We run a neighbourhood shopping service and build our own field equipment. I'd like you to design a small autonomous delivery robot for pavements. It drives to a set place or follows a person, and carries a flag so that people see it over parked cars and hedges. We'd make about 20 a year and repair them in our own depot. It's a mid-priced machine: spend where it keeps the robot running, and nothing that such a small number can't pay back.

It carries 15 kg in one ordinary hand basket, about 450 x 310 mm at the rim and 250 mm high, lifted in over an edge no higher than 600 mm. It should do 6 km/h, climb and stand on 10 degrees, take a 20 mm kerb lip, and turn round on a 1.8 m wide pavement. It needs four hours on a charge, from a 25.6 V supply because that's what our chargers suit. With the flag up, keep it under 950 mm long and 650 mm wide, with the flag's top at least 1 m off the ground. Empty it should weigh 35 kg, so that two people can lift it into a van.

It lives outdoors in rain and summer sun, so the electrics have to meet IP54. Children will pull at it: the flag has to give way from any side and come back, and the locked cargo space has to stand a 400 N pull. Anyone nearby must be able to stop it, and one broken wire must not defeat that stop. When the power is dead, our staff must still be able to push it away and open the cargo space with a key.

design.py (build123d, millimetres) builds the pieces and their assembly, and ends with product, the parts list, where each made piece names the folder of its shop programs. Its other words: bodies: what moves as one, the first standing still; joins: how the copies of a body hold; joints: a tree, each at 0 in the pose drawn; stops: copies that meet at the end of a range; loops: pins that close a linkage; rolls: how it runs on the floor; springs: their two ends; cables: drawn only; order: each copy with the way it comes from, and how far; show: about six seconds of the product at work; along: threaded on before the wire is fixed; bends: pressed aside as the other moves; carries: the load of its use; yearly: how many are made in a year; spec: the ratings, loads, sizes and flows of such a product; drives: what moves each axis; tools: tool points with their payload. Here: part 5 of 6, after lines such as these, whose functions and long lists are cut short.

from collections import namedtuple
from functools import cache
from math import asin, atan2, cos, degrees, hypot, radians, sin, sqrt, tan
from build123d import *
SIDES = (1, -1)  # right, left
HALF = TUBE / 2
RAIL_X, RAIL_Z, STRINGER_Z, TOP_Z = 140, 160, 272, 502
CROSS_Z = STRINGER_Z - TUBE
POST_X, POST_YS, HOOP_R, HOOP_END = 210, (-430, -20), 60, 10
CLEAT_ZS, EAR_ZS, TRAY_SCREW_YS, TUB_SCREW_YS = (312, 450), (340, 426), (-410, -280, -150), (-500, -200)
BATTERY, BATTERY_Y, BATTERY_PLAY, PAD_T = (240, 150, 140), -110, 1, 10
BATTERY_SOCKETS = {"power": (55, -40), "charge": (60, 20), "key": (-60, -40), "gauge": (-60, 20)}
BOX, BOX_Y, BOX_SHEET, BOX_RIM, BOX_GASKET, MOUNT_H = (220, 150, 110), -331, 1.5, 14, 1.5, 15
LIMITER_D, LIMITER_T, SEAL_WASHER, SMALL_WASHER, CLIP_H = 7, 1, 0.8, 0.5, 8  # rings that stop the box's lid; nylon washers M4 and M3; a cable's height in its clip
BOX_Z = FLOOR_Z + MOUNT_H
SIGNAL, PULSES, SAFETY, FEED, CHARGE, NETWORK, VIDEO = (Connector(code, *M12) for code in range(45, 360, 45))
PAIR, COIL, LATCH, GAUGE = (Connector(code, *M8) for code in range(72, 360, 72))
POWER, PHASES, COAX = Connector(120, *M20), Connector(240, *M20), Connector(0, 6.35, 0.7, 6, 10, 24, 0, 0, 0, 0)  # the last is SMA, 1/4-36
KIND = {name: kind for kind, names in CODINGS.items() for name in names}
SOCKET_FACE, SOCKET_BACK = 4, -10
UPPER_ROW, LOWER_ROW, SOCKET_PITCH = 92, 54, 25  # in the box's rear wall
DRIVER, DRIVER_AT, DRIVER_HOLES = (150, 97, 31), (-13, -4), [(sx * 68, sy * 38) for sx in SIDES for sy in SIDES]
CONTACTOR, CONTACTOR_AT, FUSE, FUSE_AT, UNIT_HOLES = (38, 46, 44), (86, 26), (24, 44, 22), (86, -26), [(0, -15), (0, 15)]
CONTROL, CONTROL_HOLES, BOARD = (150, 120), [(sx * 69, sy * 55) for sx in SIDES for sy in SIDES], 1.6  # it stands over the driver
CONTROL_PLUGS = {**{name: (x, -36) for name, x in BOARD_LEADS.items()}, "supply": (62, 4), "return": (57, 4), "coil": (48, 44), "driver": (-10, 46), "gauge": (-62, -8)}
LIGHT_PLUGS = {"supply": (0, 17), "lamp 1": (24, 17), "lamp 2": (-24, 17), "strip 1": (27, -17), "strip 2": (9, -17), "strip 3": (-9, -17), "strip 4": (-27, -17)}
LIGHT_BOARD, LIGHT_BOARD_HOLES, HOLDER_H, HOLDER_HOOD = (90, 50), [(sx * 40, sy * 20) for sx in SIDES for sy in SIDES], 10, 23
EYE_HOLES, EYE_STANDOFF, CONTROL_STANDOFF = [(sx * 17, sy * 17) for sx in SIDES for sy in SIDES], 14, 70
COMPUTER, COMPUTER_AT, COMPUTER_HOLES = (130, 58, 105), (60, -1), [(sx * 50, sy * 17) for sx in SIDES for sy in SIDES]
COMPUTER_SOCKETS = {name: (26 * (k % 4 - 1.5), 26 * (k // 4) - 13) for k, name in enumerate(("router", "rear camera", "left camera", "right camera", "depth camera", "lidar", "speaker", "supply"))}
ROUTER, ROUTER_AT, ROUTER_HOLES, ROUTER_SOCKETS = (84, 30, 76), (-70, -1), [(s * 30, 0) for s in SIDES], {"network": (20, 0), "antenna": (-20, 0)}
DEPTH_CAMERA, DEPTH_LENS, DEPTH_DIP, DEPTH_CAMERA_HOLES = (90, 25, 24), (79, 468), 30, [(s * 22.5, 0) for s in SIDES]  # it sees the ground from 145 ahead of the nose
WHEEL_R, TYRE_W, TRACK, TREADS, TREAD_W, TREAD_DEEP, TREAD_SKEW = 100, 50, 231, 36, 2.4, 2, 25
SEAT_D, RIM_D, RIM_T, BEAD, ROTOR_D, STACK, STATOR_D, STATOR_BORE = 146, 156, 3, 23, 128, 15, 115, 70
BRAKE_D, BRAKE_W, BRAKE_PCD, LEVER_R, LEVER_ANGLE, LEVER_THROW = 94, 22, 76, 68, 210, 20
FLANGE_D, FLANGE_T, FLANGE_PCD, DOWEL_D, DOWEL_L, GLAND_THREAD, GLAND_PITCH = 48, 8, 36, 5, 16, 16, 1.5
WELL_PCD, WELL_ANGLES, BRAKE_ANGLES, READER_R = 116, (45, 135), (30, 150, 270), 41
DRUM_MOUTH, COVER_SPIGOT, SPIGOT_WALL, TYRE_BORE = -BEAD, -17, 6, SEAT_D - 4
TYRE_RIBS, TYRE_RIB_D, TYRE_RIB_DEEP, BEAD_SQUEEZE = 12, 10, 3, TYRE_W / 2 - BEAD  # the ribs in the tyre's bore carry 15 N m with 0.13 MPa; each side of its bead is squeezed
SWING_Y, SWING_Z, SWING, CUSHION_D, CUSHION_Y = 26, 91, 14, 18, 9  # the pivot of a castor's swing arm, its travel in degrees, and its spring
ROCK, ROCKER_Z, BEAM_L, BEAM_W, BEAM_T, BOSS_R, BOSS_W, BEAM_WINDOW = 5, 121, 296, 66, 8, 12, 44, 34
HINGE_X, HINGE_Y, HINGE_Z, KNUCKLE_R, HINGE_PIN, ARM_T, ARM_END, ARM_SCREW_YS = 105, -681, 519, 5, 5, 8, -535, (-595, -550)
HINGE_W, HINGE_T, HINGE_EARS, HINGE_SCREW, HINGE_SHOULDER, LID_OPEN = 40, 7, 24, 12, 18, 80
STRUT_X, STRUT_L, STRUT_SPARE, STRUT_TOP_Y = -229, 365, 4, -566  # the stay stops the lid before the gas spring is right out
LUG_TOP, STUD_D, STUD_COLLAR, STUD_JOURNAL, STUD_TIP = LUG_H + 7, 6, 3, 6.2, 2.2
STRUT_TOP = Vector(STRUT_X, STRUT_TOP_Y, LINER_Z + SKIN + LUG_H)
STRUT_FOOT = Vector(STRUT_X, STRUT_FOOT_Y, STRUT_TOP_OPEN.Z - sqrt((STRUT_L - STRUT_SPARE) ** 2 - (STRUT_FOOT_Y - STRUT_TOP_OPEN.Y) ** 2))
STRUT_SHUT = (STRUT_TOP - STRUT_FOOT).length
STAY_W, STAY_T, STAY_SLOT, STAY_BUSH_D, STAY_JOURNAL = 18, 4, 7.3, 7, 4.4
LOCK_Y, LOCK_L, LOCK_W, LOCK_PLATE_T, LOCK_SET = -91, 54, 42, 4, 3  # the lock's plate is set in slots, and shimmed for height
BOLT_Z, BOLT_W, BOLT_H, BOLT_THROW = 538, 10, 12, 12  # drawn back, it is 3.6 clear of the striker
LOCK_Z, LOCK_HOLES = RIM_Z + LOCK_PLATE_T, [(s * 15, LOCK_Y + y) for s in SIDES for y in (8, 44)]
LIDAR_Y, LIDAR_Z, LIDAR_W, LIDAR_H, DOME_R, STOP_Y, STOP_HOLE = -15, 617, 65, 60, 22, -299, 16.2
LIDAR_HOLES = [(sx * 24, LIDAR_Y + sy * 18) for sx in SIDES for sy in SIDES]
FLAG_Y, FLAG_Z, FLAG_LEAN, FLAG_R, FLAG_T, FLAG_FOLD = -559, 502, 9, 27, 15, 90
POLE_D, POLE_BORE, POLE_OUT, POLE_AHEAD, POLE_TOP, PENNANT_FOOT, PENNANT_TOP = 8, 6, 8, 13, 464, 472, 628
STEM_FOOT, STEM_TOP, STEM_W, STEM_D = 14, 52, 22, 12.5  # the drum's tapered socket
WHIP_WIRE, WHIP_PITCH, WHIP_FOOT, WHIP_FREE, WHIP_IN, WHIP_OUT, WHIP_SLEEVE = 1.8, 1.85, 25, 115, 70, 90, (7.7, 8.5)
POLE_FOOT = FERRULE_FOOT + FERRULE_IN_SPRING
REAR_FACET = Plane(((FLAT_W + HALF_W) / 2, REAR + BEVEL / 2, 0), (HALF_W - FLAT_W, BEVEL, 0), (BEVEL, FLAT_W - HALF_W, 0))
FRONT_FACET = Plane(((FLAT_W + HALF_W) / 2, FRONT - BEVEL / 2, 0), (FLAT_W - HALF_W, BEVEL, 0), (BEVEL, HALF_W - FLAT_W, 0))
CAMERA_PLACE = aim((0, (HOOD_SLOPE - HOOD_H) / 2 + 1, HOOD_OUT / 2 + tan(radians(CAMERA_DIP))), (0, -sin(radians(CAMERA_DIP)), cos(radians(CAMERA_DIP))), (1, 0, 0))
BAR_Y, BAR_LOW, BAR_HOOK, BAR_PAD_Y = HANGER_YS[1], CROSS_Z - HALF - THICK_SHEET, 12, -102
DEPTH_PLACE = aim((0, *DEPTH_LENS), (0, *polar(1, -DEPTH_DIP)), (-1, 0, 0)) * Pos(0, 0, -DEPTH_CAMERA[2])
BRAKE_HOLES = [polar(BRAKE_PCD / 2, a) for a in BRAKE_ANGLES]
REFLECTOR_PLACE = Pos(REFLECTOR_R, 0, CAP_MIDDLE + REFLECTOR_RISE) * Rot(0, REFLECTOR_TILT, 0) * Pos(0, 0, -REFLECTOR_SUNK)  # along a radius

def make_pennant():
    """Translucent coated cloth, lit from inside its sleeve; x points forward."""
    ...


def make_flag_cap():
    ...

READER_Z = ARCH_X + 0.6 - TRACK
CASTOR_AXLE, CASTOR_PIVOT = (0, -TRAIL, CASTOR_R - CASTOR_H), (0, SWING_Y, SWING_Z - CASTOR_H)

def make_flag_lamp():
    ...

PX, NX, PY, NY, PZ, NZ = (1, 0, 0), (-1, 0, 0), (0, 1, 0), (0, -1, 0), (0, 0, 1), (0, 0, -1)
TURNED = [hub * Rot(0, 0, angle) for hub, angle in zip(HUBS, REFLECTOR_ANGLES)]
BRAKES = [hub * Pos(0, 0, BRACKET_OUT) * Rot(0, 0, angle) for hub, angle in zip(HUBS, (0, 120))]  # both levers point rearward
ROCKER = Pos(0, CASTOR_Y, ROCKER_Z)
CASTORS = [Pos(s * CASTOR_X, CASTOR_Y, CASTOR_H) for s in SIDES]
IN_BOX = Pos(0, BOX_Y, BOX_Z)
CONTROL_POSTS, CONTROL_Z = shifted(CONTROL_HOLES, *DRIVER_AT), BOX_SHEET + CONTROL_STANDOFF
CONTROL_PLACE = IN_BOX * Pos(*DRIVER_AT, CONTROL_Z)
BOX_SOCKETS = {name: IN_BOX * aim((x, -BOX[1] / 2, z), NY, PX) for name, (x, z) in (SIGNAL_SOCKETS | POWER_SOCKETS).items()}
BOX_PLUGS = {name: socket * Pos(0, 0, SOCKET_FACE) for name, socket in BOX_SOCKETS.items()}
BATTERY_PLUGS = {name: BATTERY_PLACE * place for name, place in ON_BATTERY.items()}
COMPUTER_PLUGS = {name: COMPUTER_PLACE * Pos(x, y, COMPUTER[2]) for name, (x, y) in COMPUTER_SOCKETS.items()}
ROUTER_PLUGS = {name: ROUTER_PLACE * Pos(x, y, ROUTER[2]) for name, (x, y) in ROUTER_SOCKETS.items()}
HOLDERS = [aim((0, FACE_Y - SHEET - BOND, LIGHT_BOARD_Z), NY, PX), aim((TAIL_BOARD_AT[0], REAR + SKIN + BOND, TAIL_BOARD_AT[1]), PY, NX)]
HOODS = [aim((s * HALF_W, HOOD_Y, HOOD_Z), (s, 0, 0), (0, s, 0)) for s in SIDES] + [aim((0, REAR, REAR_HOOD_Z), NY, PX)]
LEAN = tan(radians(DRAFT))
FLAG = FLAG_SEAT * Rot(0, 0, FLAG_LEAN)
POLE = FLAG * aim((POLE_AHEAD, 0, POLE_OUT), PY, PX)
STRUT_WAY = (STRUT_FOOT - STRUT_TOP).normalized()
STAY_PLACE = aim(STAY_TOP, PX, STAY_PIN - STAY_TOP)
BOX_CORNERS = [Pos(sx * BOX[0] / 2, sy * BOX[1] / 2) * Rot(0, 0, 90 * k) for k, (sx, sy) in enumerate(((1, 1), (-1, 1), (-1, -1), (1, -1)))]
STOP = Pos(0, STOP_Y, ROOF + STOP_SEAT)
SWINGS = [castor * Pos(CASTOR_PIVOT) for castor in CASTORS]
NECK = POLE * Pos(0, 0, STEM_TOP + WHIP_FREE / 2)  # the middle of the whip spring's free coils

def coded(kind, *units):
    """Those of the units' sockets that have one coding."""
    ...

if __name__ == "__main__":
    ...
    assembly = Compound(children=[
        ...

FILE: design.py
        POLE * make_flag_lamp(),  # Flag lamp-1
        POLE * make_pennant(),  # Pennant-1
        POLE * Pos(0, 0, PENNANT_TOP) * make_flag_cap(),  # Flag cap-1
    ])


# ---------------------------------------------------------------- product

def copies(name, *numbers):
    return [f"{name}-{k}" for k in numbers or (1,)]


def span(name, last, first=1):
    return copies(name, *range(first, last + 1))


def share(name, each, k):
    """The k-th set of so many copies."""
    return span(name, each * k, each * (k - 1) + 1)


def one(*names, k=1):
    return [f"{name}-{k}" for name in names]


def put(what, way=None, travel=40):
    what = [what] if isinstance(what, str) else what
    return {"put": what, "from": list(way), "travel": travel} if way else {"put": what}


def carry(what, *moves):
    """Puts copies in by several moves, which are listed from their place outward."""
    return {"put": [what] if isinstance(what, str) else what, "path": [list(move) for move in moves]}


def group(name, *steps):
    return {"group": name, "steps": list(steps)}


def joined(first, others, how):
    return [[first, other, how] for other in ([others] if isinstance(others, str) else others)]


def at(place, *point):
    return list((place * Pos(*point)).position)


def made(material, finish, *names, **more):
    return {name: {"folder": name.lower().replace(" ", "_"), "material": material, "finish": finish, **more} for name in names}


def standard(size, *names, **more):
    return {name: {"bought": size, **more} for name in names}


def bought(what, material, finish, grams, threads=None):
    return {"bought": what, "material": material, "finish": finish, "grams": grams, **({"threads": threads} if threads else {})}


def thread(d, start, end, male=False, pitch=None):
    return {"male": male, "d": d, "pitch": pitch or {3: 0.5, 4: 0.7, 5: 0.8, 6: 1}[d], "from": list(start), "to": list(end)}


def tapped(d, holes, z0, z1):
    return [thread(d, (x, y, z0), (x, y, z1)) for x, y in holes]


def socket_threads(sockets, z):
    """The threads of a unit's sockets, which are listed by name with their places."""
    return [socket_thread(KIND[name], x, y, z) for name, (x, y) in sockets.items()]


def socket_thread(kind, x=0, y=0, z=0):
    return thread(kind.thread, (x, y, z), (x, y, z - kind.deep), pitch=kind.pitch)


def socket(what, kind, grams):
    return bought(what, "pa6", "black plastic", grams, [thread(kind.panel, (0, 0, 0), (0, 0, SOCKET_BACK), True, kind.panel_pitch), socket_thread(kind, z=SOCKET_FACE)])


def plug(what, kind, grams):
    return bought(what, "pa6", "black plastic", grams, [thread(kind.thread, (0, 0, 0), (0, 0, 1 - kind.deep), True, kind.pitch)])


WHITE_PAINT, BLACK_PAINT, BLACK, GLOSS_BLACK = "#f1f1ee paint", "#1d1e21 paint", "#1d1e21 plastic", "#08080c plastic"
MOTOR = "frameless outer-rotor brushless torque motor 128 x 30, 24 V 200 W, 6 N m at 10 A, 15 N m at 25 A, Hall sensors"
BRAKE = "enclosed spring-applied holding brake 12 N m, 24 V 19 W, 94 x 22, IP65, latching hand release with switch, disc for a 34 mm hub with flats"
ENCODER = "magnetic encoder ring and reader 64, bore 42, 4096 steps, 5 V, IP67"
CASTOR = "sprung swivel castor, top plate 77 x 64, 124 high, 100 x 32 polyurethane, ball bearings, swing arm with 18 mm of travel on a polyurethane spring, 75 kg"
GAS_SPRING = "gas spring with eyes 6/15, stroke 150, length 365, 50 N"
LOCK = "geared-motor slam bolt 12 V 7 W, 12 mm throw, pulls 25 N, holds 1.5 kN, with lid sensor and release cord, IP65"
STOP_BUTTON = "sealed emergency stop button 16 mm, 29 mm low head, twist release, 2 NC, IP67"
GROMMET = "slit rubber grommet 16 x 12 x 2"
CLIP = "self-adhesive cable clip 14 x 14 for a 10 mm bundle, nylon"
WIRED = {"Signal": (SIGNAL, "A-coded, 5 pins, 4 A"), "Encoder": (PULSES, "A-coded, 8 pins, 2 A"), "Stop": (SAFETY, "B-coded, 5 pins, 4 A"), "Computer": (FEED, "L-coded, 4 pins, 16 A"),
         "Brake": (COIL, "A-coded, 4 pins, 4 A"), "Lock": (LATCH, "A-coded, 6 pins, 1.5 A"), "Gauge": (GAUGE, "B-coded, 5 pins, 3 A")}  # these have a socket in the box
PLUGGED = {"Network": (NETWORK, "X-coded, 8 pins"), "Camera": (VIDEO, "A-coded, 12 pins"), "Speaker": (PAIR, "A-coded, 3 pins, 4 A"), "Lid": (PAIR, "A-coded, 3 pins, 4 A")}

PIECES = {
    **made("aluminium 6063-T6", "aluminium", "Base rail", "Bumper beam", "Rocker tie", "Stub post", "Tail post", "Nose tie", "Stringer", "Cross member", "Mid post", "Right nose post", "Left nose post", "Hoop", "Bridge", "Sleeve"),
    **made("aluminium 5052-H32", "aluminium", "Floor tray", "Battery bar", "Electronics box", "Box lid", "Computer shelf", "Pod bracket"),
    **made("aluminium 5052-H32", "black paint", "Face plate", "Rim ring"),
    **made("aluminium 6061-T6", "aluminium", "Stator carrier", "Rocker clevis", "Rocker beam", "Strut lug", "Lid stay", "Lock plate"),
    **made("aluminium 6061-T6", "black paint", "Hub drum", "Hub cover", "Motor bracket", "Hinge bracket", "Left hinge bracket", "Hinge arm"),
    **made("aluminium 6063-T6", "#8d9096 paint", "Tail trim", "Right trim", "Left trim"),
    **made("alloy steel 42CrMo4", "zinc steel", "Axle"),
    **made("mild steel S235", "zinc steel", "Striker"),
    **made("stainless steel 303", "stainless steel", "Rocker pin", "Flag pivot", "Pole ferrule", "Stay bush"),
    **made("stainless spring steel 301", "stainless steel", "Flag spring"),
    # all of the shell that shows is filled, sanded and sprayed with two-pack polyurethane: gloss white, and satin black
    **made("ASA", BLACK_PAINT, "Rear skirt", "Front skirt", "Rear belt", "Front belt", "Side pocket", "Key pocket", "Wheel cap", "Right rear post", "Left rear post", "Right front post", "Left front post",
           "Right shoulder", "Left shoulder", "Pod base", "Grip", "Flag drum", "Pole collar", "Flag cap"),
    **made("ASA", WHITE_PAINT, "Right panel", "Left panel", "Rear panel", "Chin panel", "Cowl", "Roof", "Camera hood", "Pod cap", "Grip plate"),
    **made("ASA", BLACK, "Skirt hanger", "Right wheel well", "Left wheel well", "Tail sill", "Flag base", "Board holder", "Side cleat", "Rear cleat", "Stop cover", "Cover boss", "Box corner",
           "Middle guard", "Side guard", "Camera mount", "Cleat keeper", "Panel rib", "Lock saddle", "Seam ledge"),
    **made("PETG", BLACK, "Battery chock"),
    **made("ABS", "#55585c plastic", "Tub", "Lid liner", "Lid bow", "Front bow", "Stay bow", "Strut rib"),
    **made("acrylic", "#15171a clear", "Window"),
    **made("acrylic", "#f4f6ff plastic", "Eye ring", "Eye pupil"),
    **made("acrylic", "#a80f28 plastic", "Tail lens"),
    **made("acrylic", "#ff3b4e plastic", "Lamp lens"),
    **made("acrylic", "#ffb04a plastic", "Front diffuser"),
    **made("acrylic", "#2ba4f2 plastic", "Marker diffuser", folder="rear_diffuser"),
    **made("acrylic", "#3a3c44 plastic", "Indicator diffuser", folder="rear_diffuser"),
    **made("acrylic", "#2a8f9c plastic", "Sign plate"),
    **made("fabric", "#f5202c plastic", "Pennant"),
    **made("foam", "black rubber", "Box gasket", "Battery pad", "Chock pad", "Tub pad", "Camera boot"),
    **made("rubber EPDM", "black rubber", "Stop gasket"),
    **made("FR4", "green", "Control board", "Light board"),
    **made("FR4", "black", "Eye board"),

    **standard("TAPPING 4.2x13", "Rear screw", "Striker screw"),
    **standard("TAPPING 4.2x19", "Grip screw", "Post screw", "Hanger screw", "Side screw", "Flag screw"),
    **standard("TAPPING 4.2x25", "Well screw"),
    **standard("TAPPING 2.9x9.5", "Light board screw"),
    **standard("TAPPING 2.9x13", "Stop cover screw"),
    **standard("TAPPING 2.2x9.5", "Hood screw"),
    **standard("ISO7380 M3x6", "Control screw", "Eye screw", "Camera screw", "Lidar screw"),
    **standard("ISO7380 M3x8", "Reader screw", "Standoff screw"),
    **standard("ISO7380 M4x6", "Mount screw"),
    **standard("ISO7380 M4x8", "Unit screw", "Box screw", "Computer screw"),
    **standard("ISO7380 M4x10", "Belly screw", "Cover screw", "Rim screw", "Lock screw"),
    **standard("ISO7380 M4x12", "Arm screw", "Liner screw", "Tray screw", "Bar screw", "Shelf screw"),
    **standard("ISO7380 M4x14", "Pod bracket screw", "Tub screw"),
    **standard("ISO7380 M4x16", "Lock plate screw"),
    **standard("ISO7380 M4x20", "Lower stay screw"),
    **standard("ISO7380 M4x22", "Pod screw"),
    **standard("ISO7380 M5x30", "Hinge screw"),
    **standard("ISO7380 M6x10", "Castor bolt"),
    **standard("ISO7380 M6x35", "Bracket bolt"),
    **standard("ISO4762 M4x10", "Lug screw"),
    **standard("ISO4762 M4x20", "Brake screw"),
    **standard("ISO4762 M6x20", "Flange screw"),
    **standard("ISO4762 M6x30", "Clevis bolt"),
    **standard("ISO7089 M6", "Flange washer"),
    **standard("NYLON M3", "Standoff washer"),
    **standard("NYLON M4", "Sealing washer"),
    **standard("ORING 125x2", "Cover O-ring"),
    **standard("ORING 37x2", "Cap O-ring"),
    **standard("CLINCH M4", "Tray nut", "Box nut", "Pod nut"),
    **standard("STUD M4x6", "Tray stud"),
    **standard("STANDOFF M3x14", "Eye standoff"),
    **standard("ISO2338 5x16", "Axle dowel"),
    **standard("DIN6799 10", "Rocker clip"),
    **standard("DIN6799 8", "Flag clip"),
    **standard("DIN6799 5", "Stud clip"),
    **standard("BEARING 6004", "Bearing inner ring", "Bearing outer ring"),
    **standard("BEARING 6002", "End bearing inner ring", "End bearing outer ring"),

    "Rivet nut": bought("blind rivet nut M4, small countersunk head, sheet 0.5-3, steel", "zinc steel", "zinc steel", 1.1, [thread(4, (0, 0, -4), (0, 0, -9))]),
    "Control standoff": bought("hexagon standoff M3 x 70, female-female, 5.5 across flats, aluminium", "aluminium", "aluminium", 4.6,
                               tapped(3, [(0, 0)], 0, 8) + tapped(3, [(0, 0)], CONTROL_STANDOFF, CONTROL_STANDOFF - 8)),
    "Hinge pin": bought("shoulder screw 5 x 18 with thread M4 x 6, head 7 x 4, hexagon socket 2.5, nylon patch", "stainless steel 304", "stainless steel", 4.4,
                        [thread(4, (0, 0, -HINGE_SHOULDER), (0, 0, -HINGE_EARS), True)]),
    "Post shim": bought("self-adhesive shim washers 4.5 x 12, packed to 2, nylon", "pa6", "black plastic", 0.2),
    "Limiter": bought("spacer ring 4.3 x 7 x 1", "stainless steel 304", "stainless steel", 0.2),
    **dict.fromkeys(("Stay washer", "Belly washer", "Tub washer", "Pod washer", "Arm washer", "Liner washer", "Lock washer"), bought("large washer ISO7093 M4, 12 x 1", "zinc steel", "zinc steel", 0.8)),
    "Hinge washer": bought("large washer ISO7093 M5, 15 x 1.2", "zinc steel", "zinc steel", 1.5),
    **dict.fromkeys(("Bracket washer", "Clevis washer"), bought("large washer ISO7093 M6, 18 x 1.6", "zinc steel", "zinc steel", 2.8)),
    "Axle circlip": bought("shaft circlip DIN 471 20 x 1.2, groove 19 x 1.3", "spring steel", "blackened steel", 1.3),
    **dict.fromkeys(("Frame clip", "Lead clip"), bought(CLIP, "pa6", "black plastic", 1)),
    # 0.03 N a millimetre at their squeeze: together 38 N on the bolt, which then slides with 10 N
    "Lid seal": bought("self-adhesive hollow D seal 8 x 8, closed-cell EPDM sponge, 1790 long", "foam", "black rubber", 35),
    "Seam seal": bought("self-adhesive hollow D seal 8 x 6, closed-cell EPDM sponge, 373 long", "foam", "black rubber", 6),
    "Reflector": bought("moulded prismatic reflector 38 x 10 x 3, amber, sealed back, self-adhesive", "acrylic", "#f07a1a plastic", 1.2),
    "Flag pole": bought(f"pultruded glass-fibre tube {POLE_D} x {POLE_BORE}, {POLE_TOP - POLE_FOOT} long", "glass-fibre epoxy", "black", 12),
    "Whip spring": bought(f"close-wound spring with initial tension, wire {WHIP_WIRE}, outside {POLE_D}, {POLE_FOOT - WHIP_FOOT} long, plain ends", "stainless spring steel 301", "stainless steel", 33),

    "Whip sleeve": bought(f"thin chloroprene rubber sleeve, bore {WHIP_SLEEVE[0]}, {POLE_FOOT - STEM_TOP} long", "rubber", "black rubber", 1.6),
    "Stator": bought(MOTOR, "electrical steel", "copper", 1250),
    "Magnet ring": bought(MOTOR, "mild steel S235", "dark grey", 480),
    "Brake": bought(BRAKE, "mild steel S235", "black paint", 760, tapped(4, BRAKE_HOLES, 0, 10)),
    "Brake lever": bought(BRAKE, "mild steel S235", "black paint", 32),
    "Brake disc": bought(BRAKE, "bakelite", "brown", 50),
    "Encoder ring": bought(ENCODER, "aluminium", "black", 70),
    "Encoder reader": bought(ENCODER, "pa6", "blue plastic", 10, tapped(3, [(s * 10, READER_R) for s in SIDES], READER_Z, READER_Z - 6)),
    "Tyre": bought(f"cushion tyre {2 * WHEEL_R} x {TYRE_W} with a cellular core, 80 N/mm, bore {TYRE_BORE} with {TYRE_RIBS} drive ribs", "rubber", "black rubber", 590),
    "Shaft seal": bought("rotary shaft seal 24 x 35 x 7, type A, nbr", "rubber", "black rubber", 7.8),
    "Key": bought("parallel key form A 6 x 6 x 14", "steel C45", "steel", 4),
    "Castor plate": bought(CASTOR, "zinc steel", "black paint", 140),
    "Castor fork": bought(CASTOR, "zinc steel", "black paint", 130),
    "Castor arm": bought(CASTOR, "zinc steel", "black paint", 150),
    "Castor spring": bought(CASTOR, "polyurethane", BLACK, 5),
    "Castor wheel": bought(CASTOR, "polyurethane", "#2a2b2d plastic", 205),
    "Rocker bush": bought("flanged plain bush 12 x 14 x 12, flange 20, plastic", "filled pa6 with solid lubricant", "dark grey plastic", 1),
    "Rocker buffer": bought("self-adhesive rubber buffer 19 x 5", "rubber", "black rubber", 1.5),
    "Rubber mount": bought("anti-vibration mount 15 x 15, two tapped holes M4 x 5", "zinc steel", "black rubber", 7, tapped(4, [(0, 0)], 0, 5) + tapped(4, [(0, 0)], MOUNT_H, MOUNT_H - 5)),
    **dict.fromkeys(("Grommet", "Face grommet", "Pod grommet"), bought(GROMMET, "rubber", "black rubber", 1)),
    "Slot grommet": bought("oval silicone grommet for a 14 x 7 slot", "silicone", "black rubber", 0.2),
    "Gland": bought("cable gland M16 x 1.5 for one 5 to 10 mm lead, nylon, IP68", "pa6", "black plastic", 7, [thread(GLAND_THREAD, (0, 0, 0), (0, 0, -8), True, GLAND_PITCH)]),
    **{f"{name} socket": socket(f"panel socket M{kind.thread} with pigtail, {words}, IP67", kind, kind.thread - 4) for name, (kind, words) in WIRED.items()},
    "Motor socket": socket("panel socket M20 with pigtail, keyed, 3 x 30 A and 5 signal pins, IP67", PHASES, 20),
    "Supply socket": socket("panel socket M20 with pigtails, keyed, 2 x 50 A, IP67", POWER, 20),
    "Signal socket nut": bought("lock nut M16 x 1.5, nylon", "pa6", "black plastic", 1, [thread(SIGNAL.panel, (0, 0, 0), (0, 0, 3), pitch=1.5)]),
    "Small socket nut": bought("lock nut M12 x 1, nylon", "pa6", "black plastic", 0.3, [thread(COIL.panel, (0, 0, 0), (0, 0, 3), pitch=COIL.panel_pitch)]),
    "Power socket nut": bought("lock nut M25 x 1.5, nylon", "pa6", "black plastic", 2, [thread(POWER.panel, (0, 0, 0), (0, 0, 4), pitch=1.5)]),
    **{f"{name} plug": plug(f"moulded cable plug M{kind.thread}, {words}, straight, IP67", kind, {8: 4, 12: 10}[kind.thread]) for name, (kind, words) in (WIRED | PLUGGED).items()},
    "Angled plug": plug("moulded cable plug M12, T-coded, 4 pins, 12 A, angled, IP67", CHARGE, 12),
    "Key plug": plug("moulded cable plug M8, A-coded, 3 pins, 4 A, angled, IP67", PAIR, 5),
    "Angled gauge plug": plug("moulded cable plug M8, B-coded, 5 pins, 3 A, angled, IP67", GAUGE, 5),
    "Antenna plug": plug("coaxial plug SMA, 50 ohm, with sealing boot, IP67", COAX, 4),
    "Lid coupling": bought("moulded cable socket M8, A-coded, 3 pins, 4 A, IP67", "pa6", "black plastic", 4, [socket_thread(PAIR)]),
    "Antenna coupling": bought("coaxial cable socket SMA, 50 ohm, with sealing boot, IP67", "pa6", "black plastic", 4, [socket_thread(COAX)]),
    "Motor plug": plug("cable plug M20, keyed, straight, 3 x 30 A and 5 signal pins, IP67", PHASES, 28),
    "Supply plug": plug("cable plug M20, keyed, straight, 2 x 50 A, IP67", POWER, 28),
    "Battery plug": plug("cable plug M20, keyed, angled, 2 x 50 A, IP67", POWER, 32),
    "Gas spring tube": bought(GAS_SPRING, "mild steel S235", "black paint", 90),
    "Gas spring rod": bought(GAS_SPRING, "steel C45", "chrome", 47),
    "Pivot stud": bought("stud for gas spring eyes, 6 x 6.2 with clip groove, M5", "zinc steel", "zinc steel", 5.4, [thread(5, (0, 0, 0), (0, 0, -9.5), True)]),
    "Stay stud": bought("stud for gas spring eyes, 6 x 4.4 with clip groove, M5", "zinc steel", "zinc steel", 5, [thread(5, (0, 0, 0), (0, 0, -9.5), True)]),
    "Lock": bought(LOCK, "zinc steel", "zinc steel", 160, tapped(4, LOCK_HOLES, LOCK_Z, LOCK_Z + 8)),
    "Lock bolt": bought(LOCK, "zinc steel", "chrome", 22),
    # The shell only sheds rain, and is open underneath: what lies in it is sealed by itself; the light and eye boards are varnished, and the light boards hooded.
    "Battery": bought("LiFePO4 battery pack 25.6 V 20 Ah, 40 A, with 60 A fuse, protection board, thermistor, shunt and charge counter on CAN, remote off input and charging port, IP65", "abs", "#27406e plastic", 4900,
                      socket_threads(BATTERY_SOCKETS, BATTERY[2])),
    "Motor driver": bought("dual brushless servo driver 24 V, 2 x 15 A, 2 x 30 A peak, CAN, safe torque off", "aluminium", "black paint", 430, tapped(4, DRIVER_HOLES, 0, 8)),
    "Contactor": bought("DC contactor 50 A with mirror contact, coil 24 V 3 W", "pa6", "grey plastic", 120, tapped(4, UNIT_HOLES, 0, 8)),
    "Main fuse": bought("bolt-down fuse holder with 40 A 32 V fuse", "pa6", "red plastic", 35, tapped(4, UNIT_HOLES, 0, 8)),
    "Charging fuse": bought("sealed in-line fuse holder with 10 A 32 V blade fuse", "pa6", "black plastic", 15),
    "Computer": bought("passively cooled navigation computer 9 to 36 V 25 W with inertial sensor, IP65", "aluminium", "dark grey paint", 800,
                       tapped(4, COMPUTER_HOLES, 0, 8) + socket_threads(COMPUTER_SOCKETS, COMPUTER[2])),
    "Router": bought("mobile router with RTK satellite receiver and aerials, 12 V 5 W, IP65", "aluminium", "grey paint", 190,
                     tapped(4, ROUTER_HOLES, 0, 8) + socket_threads(ROUTER_SOCKETS, ROUTER[2])),
    "Satellite antenna": bought("active dual-band patch antenna 36 x 36 x 9 with coaxial lead", "ceramic", "beige", 35),
    "Lidar": bought("360 degree dome lidar 65 x 65 x 60 with moulded-in lead, 12 V 6.5 W, IP67", "aluminium", "#0c2238 plastic", 265, tapped(3, LIDAR_HOLES, LIDAR_Z, LIDAR_Z + 6)),
    "Camera": bought("sealed wide-angle camera 16 x 30, M12 lens, 5 V", "aluminium", GLOSS_BLACK, 15),
    "Depth camera": bought("wide stereo depth camera 90 x 25 x 24, field 120 x 80 degrees, 5 V, IP65", "aluminium", GLOSS_BLACK, 72, tapped(3, DEPTH_CAMERA_HOLES, 0, 5)),
    "Speaker": bought("weatherproof loudspeaker 50 mm, 8 ohm, 2 W", "zinc steel", "black paint", 35),
    "Rear light strip": bought("LED strip 170 x 10, RGB, 12 V 2 W, IP65", "PET", "white plastic", 4),
    "Front light strip": bought("LED strip 208 x 10, RGB, 12 V 2.5 W, IP65", "PET", "white plastic", 5),
    "Tail lamp": bought("LED strip 116 x 10, red, 12 V 1.5 W, IP65", "PET", "white plastic", 3),
    "Flag lamp": bought("LED stick 8 x 168 with a 6 x 30 spigot, nine red lamps, 12 V 1 W, IP65", "PC", "red plastic", 10),
    "Stop button": bought(STOP_BUTTON, "pa6", "grey plastic", 10, [thread(16, (0, 0, 0), (0, 0, -11), True, 1)]),
    "Stop head": bought(STOP_BUTTON, "pa6", "#b8141e plastic", 6),
    "Stop nut": bought("panel nut M16 x 1", "pa6", "grey plastic", 2, [thread(16, (0, 0, 0), (0, 0, 4), pitch=1)]),
    "Charging socket": bought("charging socket 16 mm, 3 poles, 10 A, with flat cap", "pa6", BLACK, 18, [thread(16, (0, 0, 0), (0, 0, -10), True, 1)]),
    "Key switch": bought("key switch 16 mm, 24 V 1 A, two positions, key free in both, IP65", "zinc", BLACK, 55, [thread(16, (0, 0, 4.5), (0, 0, -2.5), True, 1)]),
    "Release lock": bought("cable release lock 16 mm, spring return, keyed alike with the key switch, IP65", "zinc", BLACK, 60, [thread(16, (0, 0, 4.5), (0, 0, -2.5), True, 1)]),
    "Key bezel": bought("bezel nut M16 x 1", "zinc", BLACK, 3, [thread(16, (0, 0, 0), (0, 0, 4), pitch=1)]),
    "Fitting nut": bought("panel nut M16 x 1", "pa6", "grey plastic", 2, [thread(16, (0, 0, 0), (0, 0, 4), pitch=1)]),
}

BOTH = ((1, "right", 1), (2, "left", -1))  # copy number, name and sign of each side
BOWS = ["Front bow-1", "Stay bow-1", *span("Lid bow", 2)]
NUTS_IN = ([f"Base rail-{k}" for k in (1, 2) for _ in TRAY_SCREW_YS] + ["Hoop-1", "Cross member-2"] + copies("Stringer", 1, 1, 2, 2, 1, 2) + copies("Bridge", 1, 2, 1, 2)
           + 4 * ["Hoop-1"] + copies("Bridge", 1, 2, 1, 2))  # the tube of each rivet nut
CLIPS_ON = copies("Cross member", 1, 3, 2, 3) + span("Base rail", 2) + 2 * ["Hoop-1"] + span("Stub post", 2) + ["Cross member-1"] + 3 * ["Mid post-1"]
LID_COUPLINGS = [*span("Lid coupling", 2), "Antenna coupling-1"]
BODIES = {
    "frame": ["Base rail-1"],
    **{f"{side} wheel": [*one("Hub drum", "Magnet ring", "Tyre", "Rim ring", "Cover O-ring", "Cap O-ring", "Hub cover", "Shaft seal", "Encoder ring", "Brake disc", "Wheel cap", "Reflector",
                              "Bearing outer ring", "End bearing outer ring", k=k), *share("Cover screw", 6, k), *share("Rim screw", 6, k)] for k, side, _ in BOTH},
    **{f"{side} lever": one("Brake lever", k=k) for k, side, _ in BOTH},
    "rocker": ["Rocker beam-1", *span("Rocker bush", 2), *span("Castor plate", 2), *span("Castor bolt", 8)],
    **{f"{side} fork": one("Castor fork", "Castor spring", k=k) for k, side, _ in BOTH},
    **{f"{side} arm": one("Castor arm", k=k) for k, side, _ in BOTH},
    **{f"{side} castor": one("Castor wheel", k=k) for k, side, _ in BOTH},
    "lid": [*one("Lid liner", "Striker", "Stop cover", "Roof", "Right shoulder", "Left shoulder", "Stop button", "Stop gasket", "Stop nut", "Grip", "Satellite antenna", "Grip plate", "Lock saddle", "Lead clip"),
            *BOWS, "Strut rib-1", *span("Hinge arm", 2), *span("Arm screw", 4), *span("Arm washer", 4), *span("Striker screw", 4), *span("Liner screw", 4), *span("Liner washer", 4), *span("Grip screw", 4),
            *span("Strut lug", 2), "Pivot stud-1", "Stay stud-1", *span("Stud clip", 2), *span("Cover boss", 2), *span("Stop cover screw", 2)],
    "stay": ["Lid stay-1"],
    "stop head": ["Stop head-1"],
    "bolt": ["Lock bolt-1"],
    "strut rod": ["Gas spring rod-1"],
    "strut tube": ["Gas spring tube-1"],
    "flag": one("Flag drum", "Flag pivot", "Flag clip", "Whip spring", "Whip sleeve"),
    "pole": one("Flag pole", "Pole ferrule", "Pole collar", "Flag lamp", "Pennant", "Flag cap"),
}

JOINS = [
    *[j for k, side, _ in BOTH for j in (
        *joined(f"Base rail-{k}", [*span("Bumper beam", 2), *span("Rocker tie", 2), f"Stub post-{k}"], "weld"),
        *joined(f"Stringer-{k}", [f"Tail post-{k}", *copies("Stub post", k, k + 2), *span("Cross member", 4)], "weld"),
        *joined(f"Stub post-{k + 2}", ["Bumper beam-2", "Nose tie-1"], "weld"),
        *joined(f"Tail post-{k}", ["Bumper beam-1", "Hoop-1"], "weld"),
        *joined(f"Mid post-{k}", ["Cross member-3", "Hoop-1"], "weld"),
        *joined(f"{side.title()} nose post-1", ["Cross member-4", "Hoop-1"], "weld"),
        *joined(f"Base rail-{k}", copies("Sleeve", 4 * k - 3, 4 * k - 1), "weld"),
        *joined(f"Stringer-{k}", copies("Sleeve", 4 * k - 2, 4 * k), "weld"),
        *joined(f"Rocker tie-{k}", copies("Sleeve", 8 + k, 10 + k), "weld"),
        *joined("Hoop-1", [f"Bridge-{k}", *copies("Sleeve", 12 + k, 14 + k)], "weld"))],
    *[[f"Rivet nut-{k}", tube_name, "crimp"] for k, tube_name in enumerate(NUTS_IN, 1)],
    *[[f"Frame clip-{k}", tube_name, "glue"] for k, tube_name in enumerate(CLIPS_ON, 1)],
    *joined("Floor tray-1", span("Tray nut", 6) + span("Tray stud", 4), "press"),
    *joined("Floor tray-1", span("Battery chock", 2), "glue"),
    *joined("Battery bar-1", "Battery pad-1", "glue"),
    *[j for k in (1, 2) for j in ([f"Chock pad-{k}", f"Battery chock-{k}", "glue"], *joined(f"Stringer-{k}", share("Tub pad", 2, k), "glue"))],
    ["Charging fuse-1", "Stringer-1", "glue"],
    *[[f"Frame clip-{k}", coupling, "clamp"] for k, coupling in enumerate(LID_COUPLINGS, 12)],
    *joined("Electronics box-1", span("Box nut", 8), "press"),
    *joined("Electronics box-1", span("Box corner", 4), "glue"),
    *joined("Pod bracket-1", span("Pod nut", 4), "press"),
    *[j for k in (1, 2) for j in (
        [f"Stator carrier-{k}", f"Axle-{k}", "press"], [f"Stator-{k}", f"Stator carrier-{k}", "glue"], [f"Magnet ring-{k}", f"Hub drum-{k}", "glue"], [f"Tyre-{k}", f"Hub drum-{k}", "press"],
        *joined(f"Axle-{k}", one("Bearing inner ring", "End bearing inner ring", "Axle dowel", k=k), "press"), [f"End bearing outer ring-{k}", f"Hub drum-{k}", "press"],
        *joined(f"Hub cover-{k}", one("Bearing outer ring", "Shaft seal", k=k), "press"), [f"Encoder ring-{k}", f"Hub cover-{k}", "glue"], [f"Axle circlip-{k}", f"Axle-{k}", "snap"],
        [f"Slot grommet-{k}", f"Axle-{k}", "glue"],
        *joined(f"Cap O-ring-{k}", one("Hub drum", "Wheel cap", k=k), "press"), [f"Reflector-{k}", f"Wheel cap-{k}", "glue"],
        [f"Rocker bush-{k}", "Rocker beam-1", "press"], [f"Rocker buffer-{k}", f"Base rail-{k}", "glue"])],
    ["Rocker clip-1", "Rocker pin-1", "snap"],
    *[[f"Stud clip-{k}", stud, "snap"] for k, stud in enumerate(("Pivot stud-1", "Stay stud-1", "Pivot stud-2"), 1)],
    # the plastic shell is bonded with methacrylate
    *joined("Rear skirt-1", ["Rear belt-1", *span("Skirt hanger", 4), *one("Side pocket", "Key pocket", "Sign plate")], "glue"),
    *joined("Rear belt-1", span("Skirt hanger", 4), "glue"),
    *joined("Front skirt-1", ["Front belt-1", "Speaker-1", *copies("Skirt hanger", 5, 6)], "glue"),
    *joined("Front belt-1", copies("Skirt hanger", 5, 6), "glue"),
    *joined("Face plate-1", span("Eye standoff", 8), "press"),
    *joined("Face plate-1", one("Board holder", "Camera mount"), "glue"),
    ["Camera boot-1", "Camera mount-1", "glue"],
    *[j for k, side, _ in BOTH for j in (
        *joined(f"{side.title()} panel-1", share("Cleat keeper", 5, k) + share("Panel rib", 2, k), "glue"), [f"Cleat keeper-{5 * k - 4}", f"Side cleat-{5 * k - 4}", "glue"])],
    *joined("Rear panel-1", [*span("Rear cleat", 4), *one("Right rear post", "Left rear post", "Tail sill"), "Board holder-2"], "glue"),
    *[[f"Camera-{k}", f"Camera hood-{k}", "glue"] for k in (1, 2, 3)],
    *joined("Tail sill-1", [*one("Tail lamp", "Tail trim", "Lamp lens", "Middle guard"), *span("Tail lens", 2), *span("Side guard", 2)], "glue"),
    *[j for k, side, _ in BOTH for j in (
        *joined(f"{side.title()} rear post-1", [*share("Rear light strip", 2, k), *one("Marker diffuser", "Indicator diffuser", "Tail lens", k=k), f"{side.title()} trim-1"], "glue"),
        *joined(f"{side.title()} front post-1", [*share("Front light strip", 2, k), *share("Front diffuser", 2, k), *share("Post shim", 2, k), *one("Window", "Chin panel", "Cowl")], "glue"))],
    *joined("Window-1", span("Eye ring", 2) + span("Eye pupil", 2), "glue"),
    ["Pod cap-1", "Pod base-1", "glue"], ["Lid seal-1", "Tub-1", "glue"], *joined("Seam ledge-1", one("Cowl", "Seam seal"), "glue"),
    *joined("Lid liner-1", BOWS, "glue"),
    ["Stay bow-1", "Strut lug-2", "glue"],
    *joined("Strut rib-1", ["Lid liner-1", "Hinge arm-2", "Left shoulder-1", "Roof-1"], "glue"),
    *joined("Lid liner-1", span("Cover boss", 2), "glue"),
    ["Lead clip-1", "Lid liner-1", "glue"], ["Lead clip-2", "Tail sill-1", "glue"],
    *[j for skin in one("Roof", "Right shoulder", "Left shoulder") for j in joined(skin, BOWS, "glue")],
    *joined("Roof-1", [*span("Hinge arm", 2), *one("Right shoulder", "Left shoulder")], "glue"),
    *joined("Lock saddle-1", one("Lid liner", "Roof", "Front bow"), "glue"),
    *joined("Grip-1", one("Roof", "Satellite antenna", "Grip plate"), "glue"),
    *joined("Flag drum-1", one("Flag pivot", "Whip spring"), "glue"),
    *joined("Pole ferrule-1", one("Whip spring", "Flag pole"), "glue"), ["Whip sleeve-1", "Whip spring-1", "press"],
    ["Flag clip-1", "Flag pivot-1", "snap"],
    *joined("Flag pole-1", one("Pole collar", "Flag lamp"), "glue"),
    *joined("Flag lamp-1", one("Pennant", "Flag cap"), "glue"),
]


def hinge(name, on, moves, point, axis, **more):
    return {"name": name, "type": "hinge", "on": on, "moves": moves, "at": list(point), "axis": list(axis), **more}


def slide(name, on, moves, point, axis, travel):
    return {"name": name, "type": "slide", "on": on, "moves": moves, "at": list(point), "axis": list(axis), "range": travel}


JOINTS = [
    *[hinge(f"{side} drive", "frame", f"{side} wheel", (s * TRACK, 0, WHEEL_R), NX) for _, side, s in BOTH],
    *[hinge(f"{side} release", "frame", f"{side} lever", BRAKES[k - 1].position, (-s, 0, 0), range=[0, LEVER_THROW], holds_by=one("Brake lever", "Brake", k=k)) for k, side, s in BOTH],
    hinge("rocker", "frame", "rocker", ROCKER.position, PY, range=[-ROCK, ROCK]),  # it rocks only where the ground falls away under a castor
    *[hinge(f"{side} swivel", "rocker", f"{side} fork", CASTORS[k - 1].position, PZ) for k, side, _ in BOTH],
    *[hinge(f"{side} swing", f"{side} fork", f"{side} arm", SWINGS[k - 1].position, NX, range=[0, SWING]) for k, side, _ in BOTH],
    *[hinge(f"{side} castor", f"{side} arm", f"{side} castor", at(CASTORS[k - 1], *CASTOR_AXLE), NX) for k, side, _ in BOTH],
    slide("bolt", "frame", "bolt", (0, LOCK_Y, BOLT_Z), PY, [0, BOLT_THROW]),
    hinge("lid", "frame", "lid", (0, HINGE_Y, HINGE_Z), PX, range=[0, LID_OPEN], after={"bolt": BOLT_THROW}),
    hinge("stay", "lid", "stay", STAY_PLACE.position, PX),
    hinge("strut swing", "frame", "strut rod", STRUT_FOOT, PX),
    slide("strut", "strut rod", "strut tube", STRUT_TOP, -STRUT_WAY, [0, STRUT_L - STRUT_SHUT]),
    slide("stop button", "lid", "stop head", STOP.position, NZ, [0, 4]),
    hinge("flag", "frame", "flag", FLAG.position, PX, range=[0, FLAG_FOLD]),
    hinge("whip", "flag", "pole", NECK.position, Plane(POLE).x_dir, range=[-WHIP_IN, WHIP_OUT], flexes="Whip spring-1"),
]


def drive_steps(k, side, s):
    """One hub motor is built on its axle, on the bench, takes its bracket and its tyre, and goes up into the arch."""
    out, inward = (s, 0, 0), (-s, 0, 0)
    return [
        group(f"{side} drive",
              put(f"Axle-{k}"), put(f"Axle dowel-{k}", inward), put(one("Brake", "Brake disc", "Brake lever", k=k), out, 120),
              group(f"{side} cover", put(f"Hub cover-{k}"), put(f"Shaft seal-{k}", out), put(one("Bearing inner ring", "Bearing outer ring", k=k), out), put(f"Encoder ring-{k}", inward), put(f"Cover O-ring-{k}", out)),
              put(f"@{side} cover", out, 120), put(f"Axle circlip-{k}", out, 60), put(f"Slot grommet-{k}", PZ, 90), put(f"Key-{k}", NZ, 90),
              group(f"{side} stator", put(f"Stator carrier-{k}"), put(f"Stator-{k}", inward, 50)), put(f"@{side} stator", out, 70),
              group(f"{side} drum", put(f"Hub drum-{k}"), put(one("End bearing inner ring", "End bearing outer ring", k=k), inward, 70), put(f"Magnet ring-{k}", inward, 60), put(f"Cap O-ring-{k}", out)),
              put(f"@{side} drum", out, 80), put(share("Cover screw", 6, k), inward, 80),
              put(f"Motor bracket-{k}", inward), put([*share("Flange washer", 4, k), *share("Brake screw", 3, k)], inward), put([*share("Flange screw", 4, k), f"Gland-{k}"], inward),
              group(f"{side} well", put(f"{side.title()} wheel well-1"), put(f"Encoder reader-{k}", inward, 50), put(share("Reader screw", 2, k), out, 20)),
              put(f"@{side} well", PZ, 220), put(share("Well screw", 2, k), inward),
              put(f"Tyre-{k}", out, 90), put(f"Rim ring-{k}", out), put(share("Rim screw", 6, k), out), put(f"Wheel cap-{k}", out), put(f"Reflector-{k}", Plane(TURNED[k - 1] * REFLECTOR_PLACE).z_dir)),
        put(f"@{side} drive", NZ, 300), carry(share("Bracket washer", 4, k), (-s * 60, 0, 0), (0, -130, 0), (0, 0, 450)), put(share("Bracket bolt", 4, k), inward)]


def camera_steps(k, out):
    inward = [-v for v in out]
    lens = Plane(HOODS[k - 1] * CAMERA_PLACE).z_dir
    return [group(f"camera {k}", put(f"Camera hood-{k}"), put(f"Camera-{k}", -lens)), put(f"@camera {k}", lens, 50), put(share("Hood screw", 2, k), inward, 20)]


def facing(facet, s):
    return s * facet.z_dir.X, facet.z_dir.Y, 0


def in_box(word):
    """The sockets in the box's wall, or their plugs."""
    return [*(copy for name, (kind, _) in WIRED.items() for copy in span(f"{name} {word}", len(coded(kind, BOX_SOCKETS)))), *span(f"Motor {word}", 2), f"Supply {word}-1"]


POLE_WAY, DEPTH_WAY = Plane(POLE).z_dir, Plane(DEPTH_PLACE).z_dir
STRUT_OFF, STAY_OFF = (journal + STUD_TIP + 0.3 for journal in (STUD_JOURNAL, STAY_JOURNAL))  # so far an eye is moved to pass the end of its stud
ORDER = [
    put("Base rail-1"), put("Bumper beam-1", NY), put("Base rail-2", PZ), put("Bumper beam-2", PY), put(span("Rocker tie", 2), PZ),
    put(span("Stub post", 4) + span("Tail post", 2), PZ), put("Nose tie-1", PZ), put(span("Stringer", 2), PZ), put(span("Cross member", 4), PX, 500),
    put(span("Mid post", 2) + one("Right nose post", "Left nose post"), PZ), put("Hoop-1", PZ), put(span("Bridge", 2), PZ),
    put(span("Sleeve", 4), PX), put(span("Sleeve", 8, 5), NX), put(span("Sleeve", 12, 9), PZ), put(span("Sleeve", 16, 13), NY),
    put(span("Rivet nut", 3), NX), put(span("Rivet nut", 7, 4), PX), put(span("Rivet nut", len(NUTS_IN), 8), PZ),
    put(span("Frame clip", 4), PZ, 300), *[carry(f"Frame clip-{k + 4}", (0, 0, 10), (s * 150, 0, 0)) for k, _, s in BOTH],
    put([*copies("Frame clip", 7, 9), "Charging fuse-1"], PX, 120), put(copies("Frame clip", 8, 10), NX, 120), put("Frame clip-11", NZ, 120), put(span("Frame clip", 14, 12), PX, 120), put(LID_COUPLINGS, PY, 35),
    put(span("Tub pad", 4), PZ, 300),
    group("tray", put("Floor tray-1"), put(span("Tray nut", 6), PZ), put(span("Tray stud", 4), NZ), put(span("Battery chock", 2) + span("Rubber mount", 4), PZ), put(span("Chock pad", 2), PZ)),
    put("@tray", NZ, 100), put(span("Tray screw", 3), NX), put(span("Tray screw", 6, 4), PX), put(span("Rocker buffer", 2), NZ),
    group("rocker", put("Rocker clevis-1"),
          group("beam", put("Rocker beam-1"), put("Rocker bush-1", PY), put("Rocker bush-2", NY),
                *[put(one("Castor plate", "Castor fork", "Castor arm", "Castor spring", "Castor wheel", k=k), NZ) for k in (1, 2)],
                *[carry(copies("Castor bolt", k, k + 1, k + 4, k + 5), (0, 0, -16), (s * 15, 0, 0), (0, 0, -120)) for k, s in ((1, 1), (3, -1))]),
          put("@beam", NZ), put("Rocker pin-1", PY, 90), put("Rocker clip-1", NZ)),
    put("@rocker", NZ, 80), put(span("Clevis washer", 4), PZ, 35), put(span("Clevis bolt", 4), PZ, 35),
    # Hangers and cleats are screwed to the frame first. Skirts and panels are bonded to them in place, with shims in the seams, so that the glue takes up what the weld has pulled.
    put(span("Skirt hanger", 4), NZ, 200), put(copies("Skirt hanger", 5, 6), PY, 80), put(span("Hanger screw", 6), PZ),
    group("rear skirt", put("Rear skirt-1"), put("Sign plate-1", NY),
          group("right pocket", put("Side pocket-1"), put("Charging socket-1", (1, 0, -LEAN)), put("Fitting nut-1", (-1, 0, LEAN))), put("@right pocket", NX),
          group("left pocket", put("Key pocket-1"), put(one("Key switch", "Release lock"), (1, 0, LEAN)), put(span("Key bezel", 2), (-1, 0, -LEAN))), put("@left pocket", PX)),
    put("@rear skirt", NZ, 300), put("Rear belt-1", PZ, 300),
    group("front skirt", put("Front skirt-1"), put("Speaker-1", NY)), put("@front skirt", PY, 220), put("Front belt-1", PY, 220), put(span("Belly washer", 6), NZ), put(span("Belly screw", 6), NZ),
    *[step for side in BOTH for step in drive_steps(*side)],
    put(one("Hinge bracket", "Left hinge bracket"), NY), put(span("Hinge washer", 4), PY), put(span("Hinge screw", 4), PY),
    put("Strut lug-3", NY), put(span("Lug screw", 2), PY), put("Pivot stud-2", NX),
    put("Flag base-1", PX), carry(span("Flag screw", 2), (-45, 0, 0), (0, 0, 200)),
    put(span("Rear cleat", 4), NY), put(span("Rear screw", 4), PY),
    *[step for k, _, s in BOTH for step in (put(share("Side cleat", 5, k), (s, 0, 0)), put(share("Side screw", 5, k), (-s, 0, 0)), put(share("Cleat keeper", 5, k), PY))],
    group("shelf", put("Computer shelf-1"), put(one("Computer", "Router"), PZ), put(span("Computer screw", 6), NZ)),
    carry("@shelf", (0, 0, 4), (0, 200, 0)), put(span("Shelf screw", 4), PZ),
    group("tail", put("Rear panel-1"), *camera_steps(3, NY), put(["Board holder-2", "Tail sill-1"], PY), put("Light board-2", PY), put(span("Light board screw", 8, 5), PY), put(["Tail lamp-1", "Lead clip-2"], PY),
          *[step for k, side, s in BOTH for step in (
              put(f"{side.title()} rear post-1", (s, 0, 0)), put(share("Rear light strip", 2, k), facing(REAR_FACET, s)),
              put([*one("Marker diffuser", "Indicator diffuser", k=k), f"{side.title()} trim-1"], facing(REAR_FACET, s)))],
          put("Tail trim-1", PZ), put("Tail lens-1", PZ), put("Tail lens-2", PZ), put("Lamp lens-1", NY), put(["Middle guard-1", *span("Side guard", 2)], PZ)),
    put("@tail", NY, 120),
    group("face plate", put("Face plate-1"), put([*span("Eye standoff", 8), *span("Face grommet", 2), "Board holder-1"], NY), put("Light board-1", NY), put(span("Light board screw", 4), NY),
          group("depth camera", put("Camera mount-1"), put("Depth camera-1", DEPTH_WAY, 60), put(span("Camera screw", 2), -DEPTH_WAY), put("Camera boot-1", PY)), put("@depth camera", PY, 60),
          put(span("Grommet", 2), PZ)),
    carry("@face plate", (0, 0, 4), (0, 200, 0)), put(copies("Shelf screw", 5, 6), PZ), put(span("Eye board", 2), PY), put(span("Eye screw", 8), PY),
    group("lock", put("Lock plate-1"), put(one("Lock", "Lock bolt"), PZ), put(span("Lock screw", 4), NZ)), put("@lock", PZ), put(span("Lock washer", 4), PZ), put(span("Lock plate screw", 4), PZ),
    group("lidar", put("Pod bracket-1"), put([*span("Pod nut", 4), "Pod grommet-1"], NZ), put("Lidar-1", PZ), put(span("Lidar screw", 4), NZ)),
    put("@lidar", PZ, 130), put(span("Pod bracket screw", 4), PZ),
    group("face", put("Window-1"), put(span("Eye ring", 2) + span("Eye pupil", 2), NY),
          *[step for k, side, s in BOTH for step in (
              put(f"{side.title()} front post-1", (s, 0, 0)), put(share("Front light strip", 2, k), facing(FRONT_FACET, s)), put(share("Front diffuser", 2, k), facing(FRONT_FACET, s)))],
          put("Chin panel-1", PY), put(span("Post shim", 4), NY)),
    put("@face", PY, 260), carry(copies("Post screw", 1, 2), (0, -120, 0), (-40, 0, 0), (0, 0, 400)), carry(copies("Post screw", 3, 4), (0, -120, 0), (40, 0, 0), (0, 0, 400)),
    group("cowl", put("Seam ledge-1"), put("Seam seal-1", PZ), put("Cowl-1", PZ)),
    put("@cowl", PZ, 180), put("Pod base-1", PZ, 120), put(span("Pod washer", 4), PZ, 60), put(span("Pod screw", 4), PZ, 60), put("Pod cap-1", PZ, 90),
    # Box and battery go in through the hold, and come out that way when the tub is lifted out: the box after its plugs, the battery after four plugs and one screw.
    group("box", put("Electronics box-1"), put(span("Box nut", 8), NZ, 10), *[put(f"Box corner-{k}", (p.position.X / BOX[0], p.position.Y / BOX[1], 0)) for k, p in enumerate(BOX_CORNERS, 1)],
          put(in_box("socket"), NY), put([*span("Signal socket nut", 7), *span("Small socket nut", 4), *span("Power socket nut", 3)], PY, 12),
          put([*one("Motor driver", "Contactor", "Main fuse"), *span("Control standoff", 4)], PZ, 130), put([*span("Sealing washer", 8), *span("Standoff washer", 4)], NZ),
          put([*span("Unit screw", 8), *span("Standoff screw", 4)], NZ), carry("Control board-1", (0, 4, 0), (0, 0, 60)), put(span("Control screw", 4), PZ, 60)),
    put("@box", PZ, 450), put(span("Sealing washer", 12, 9), PZ, 450), put(span("Mount screw", 4), PZ, 12), put("Box gasket-1", PZ, 320), put(span("Limiter", 8), PZ, 12),
    put("Box lid-1", PZ, 320), put(span("Box screw", 8), PZ, 12), carry(in_box("plug"), (0, -45, 0), (0, 0, 450)),
    carry(["Computer plug-2", *span("Network plug", 3), *span("Camera plug", 4), *one("Speaker plug", "Antenna plug")], (0, 0, 20), (0, -160, 0), (0, 0, 300)),
    carry("Battery-1", (0, 0, 200), (0, -120, 0), (0, 0, 250)), carry(one("Battery plug", "Angled plug", "Key plug", "Angled gauge plug"), (0, 0, 80), (0, -100, 0), (0, 0, 350)),
    group("battery bar", put("Battery bar-1"), put("Battery pad-1", NZ)), carry("@battery bar", (0, -BAR_HOOK - 2, 0), (0, 0, 60), (0, -120, 0), (0, 0, 300)), put("Bar screw-1", PZ, 300),

    # The lock's bolt is drawn back with the release key while the tub's rim passes it.
    {**put("Tub-1", PZ, 260), "aside": {"Lock bolt-1": [0, BOLT_THROW, 0]}}, put(span("Tub washer", 4), PZ), put(span("Tub screw", 4), PZ), put("Lid seal-1", PZ),
    put("Stay bush-1", PX), carry("Lid stay-1", (8, 0, 0), (0, 0, 420)),
    # The lid is finished on the bench. On the robot its three leads drop, plugs first, through the 14 mm gap behind the hoop's right corner, and it takes two shoulder screws,
    # driven along the side guards; its stay and its gas spring are hooked on their studs and clipped, before the sides are closed.
    group("lid", put("Lid liner-1"), put("Lead clip-1", NY), put([*span("Hinge arm", 2), *span("Strut lug", 2)], PZ, 100), put([*BOWS, "Strut rib-1", *span("Cover boss", 2)], PZ, 100),
          put("Pivot stud-1", NX), put("Stay stud-1", PX), put([*span("Arm washer", 4), *span("Liner washer", 4)], NZ, 100), put([*span("Arm screw", 4), *span("Liner screw", 4)], NZ, 100),
          put("Right shoulder-1", PZ, 120), put("Left shoulder-1", PZ, 120),
          group("roof", put("Roof-1"), put("Stop gasket-1", PZ), put(one("Stop button", "Stop head"), PZ), put("Stop nut-1", NZ), put("Grip-1", PZ), put("Lock saddle-1", NZ), put(span("Grip screw", 4), NZ),
                put("Satellite antenna-1", PZ), put("Grip plate-1", PZ)),
          put("@roof", PZ, 100), put("Stop cover-1", NZ, 100), put(span("Stop cover screw", 2), NZ, 100), put("Striker-1", PY), put(span("Striker screw", 4), PY)),
    {**carry("@lid", (0, -8.5, 0), (0, 0, 200)), "aside": {"Lid stay-1": [STAY_OFF, 0, 0]}}, put("Hinge pin-1", PX, 160), put("Hinge pin-2", NX, 160),
    put("Stay washer-1", PX), put("Lower stay screw-1", PX),
    carry(one("Gas spring tube", "Gas spring rod"), (-STRUT_OFF, 0, 0), (0, 0, -25), (-100, 0, 0)), put(span("Stud clip", 2), NZ, 20), put("Stud clip-3", NY),
    carry([*span("Lid plug", 2), "Antenna plug-2"], (0, -12, 0), (100, 0, 0)),
    group("left side", put("Left panel-1"), put(share("Panel rib", 2, 2), PX), *camera_steps(2, NX)), put("@left side", NX, 80),
    group("right side", put("Right panel-1"), put(share("Panel rib", 2, 1), NX), *camera_steps(1, PX)), put("@right side", PX, 80), put("Flag spring-1", PX),
    group("flag", put("Flag drum-1"), put("Flag pivot-1", NX), put("Whip spring-1", POLE_WAY), put("Whip sleeve-1", POLE_WAY, 140), put("Pole ferrule-1", POLE_WAY), put("Flag pole-1", POLE_WAY),
          *[put(c, POLE_WAY, 180) for c in one("Pole collar", "Flag lamp", "Pennant", "Flag cap")]),
    # The flag goes on leaning forward, with its peg behind the spring's leg, and is turned back until its lug drops in.
    put("@flag", PX, 50), put("Flag clip-1", PZ, 36),
]


def lead(d, finish, *points):
    """A cable through corner points, each corner rounded. A body's name among the points holds those after it."""
    body, corners = "frame", []
    for point in points:
        if isinstance(point, str):
            body = point
        else:
            corners.append((body, Vector(point)))
    ways = [(b - a).normalized() for (_, a), (_, b) in zip(corners, corners[1:])]
    runs = [(b - a).length for (_, a), (_, b) in zip(corners, corners[1:])]
    wanted = [0, *(4 * d * tan(radians(u.get_angle(v) / 2)) for u, v in zip(ways, ways[1:])), 0]
    fits = [min(1, 0.98 * run / (a + b + 0.01)) for run, a, b in zip(runs, wanted, wanted[1:])]
    through = [(*corners[0], ways[0])]
    for k, (body, corner) in enumerate(corners[1:-1], 1):
        back = wanted[k] * min(fits[k - 1], fits[k])
        through += [(body, corner - ways[k - 1] * back, ways[k - 1]), (body, corner + ways[k] * back, ways[k])]
    through.append((*corners[-1], ways[-1]))
    return {"d": d, "finish": finish, "through": [[body, list(point), list(way)] for body, point, way in through]}


SHEATH, RED, ORANGE = "black rubber", "red plastic", "orange plastic"
DRIVER_TOP, CONTACTOR_TOP, FUSE_TOP = (BOX_SHEET + size[2] for size in (DRIVER, CONTACTOR, FUSE))
UNDER_TUB, OVER_ROCKER, ON_RAIL, BY_HOOP = CROSS_Z + HALF + CLIP_H, CROSS_Z - HALF - CLIP_H, RAIL_Z + HALF + CLIP_H, POST_X + HALF + CLIP_H  # the harness's lanes through its clips
BEHIND_TUB, PAST_POST, HINGE_GAP, IN_LID = -657, -647.5, -675.7, 607.5  # and its free lanes
CORE_ENDS = {(1.4, 1.4): 73.3, (1.4, -1.4): 86.7, (-1.4, -1.4): 100, (-1.4, 1.4): 113.3}  # a core's place in the axle, and the angle of the coil at which it ends
SHEATH_END, COIL_ENDS = -32, -STACK - 2.2


def boxed(*points):
    return [at(IN_BOX, *point) for point in points]


def control_plug(name):
    """Down into a plug of the control board."""
    return [at(CONTROL_PLACE, *CONTROL_PLUGS[name], z) for z in (UPPER_ROW - CONTROL_Z, BOARD + 0.3)]


def pigtail(name, reach, dx=0):
    """Out of the back of one of the box's sockets."""
    return [at(BOX_SOCKETS[name], dx, 0, SOCKET_BACK - z) for z in (0, reach)]


def to_driver(name, reach):
    start, corner = pigtail(name, reach)
    return [start, corner, (*corner[:2], BOX_Z + DRIVER_TOP)]


def to_box(name, x, z, back, dz=0):
    """Rearward along a lane outside the stub posts, across behind the box, and into its plug."""
    end = Vector(at(BOX_PLUGS[name], 0, dz, KIND[name].length))
    return [(x, back, z), (end.X, back, end.Z), end]


def from_tail(name):
    """Forward through the clip over the rocker, and into its plug."""
    end = Vector(at(BOX_PLUGS[name], 0, 0, KIND[name].length))
    return [(0, -600, OVER_ROCKER), (0, -540, OVER_ROCKER), (end.X, -475, end.Z), end]


def down_into(name, z):
    """From a height down into a plug of the computer or the router."""
    end = Vector(at((COMPUTER_PLUGS | ROUTER_PLUGS)[name], 0, 0, KIND[name].length))
    return [(end.X, end.Y, z), end]


def off_battery(name, dy=0):
    """Sideways out of an angled plug."""
    kind = KIND[name]
    return [at(BATTERY_PLUGS[name], 0.75 * kind.length + x, dy, kind.elbow) for x in (0, 22)]


def light_plug(board, name):
    """Into a plug of the front (0) or rear (1) light board."""
    return [at(HOLDERS[board], *LIGHT_PLUGS[name], HOLDER_H + BOARD + rise) for rise in (18, 0)]
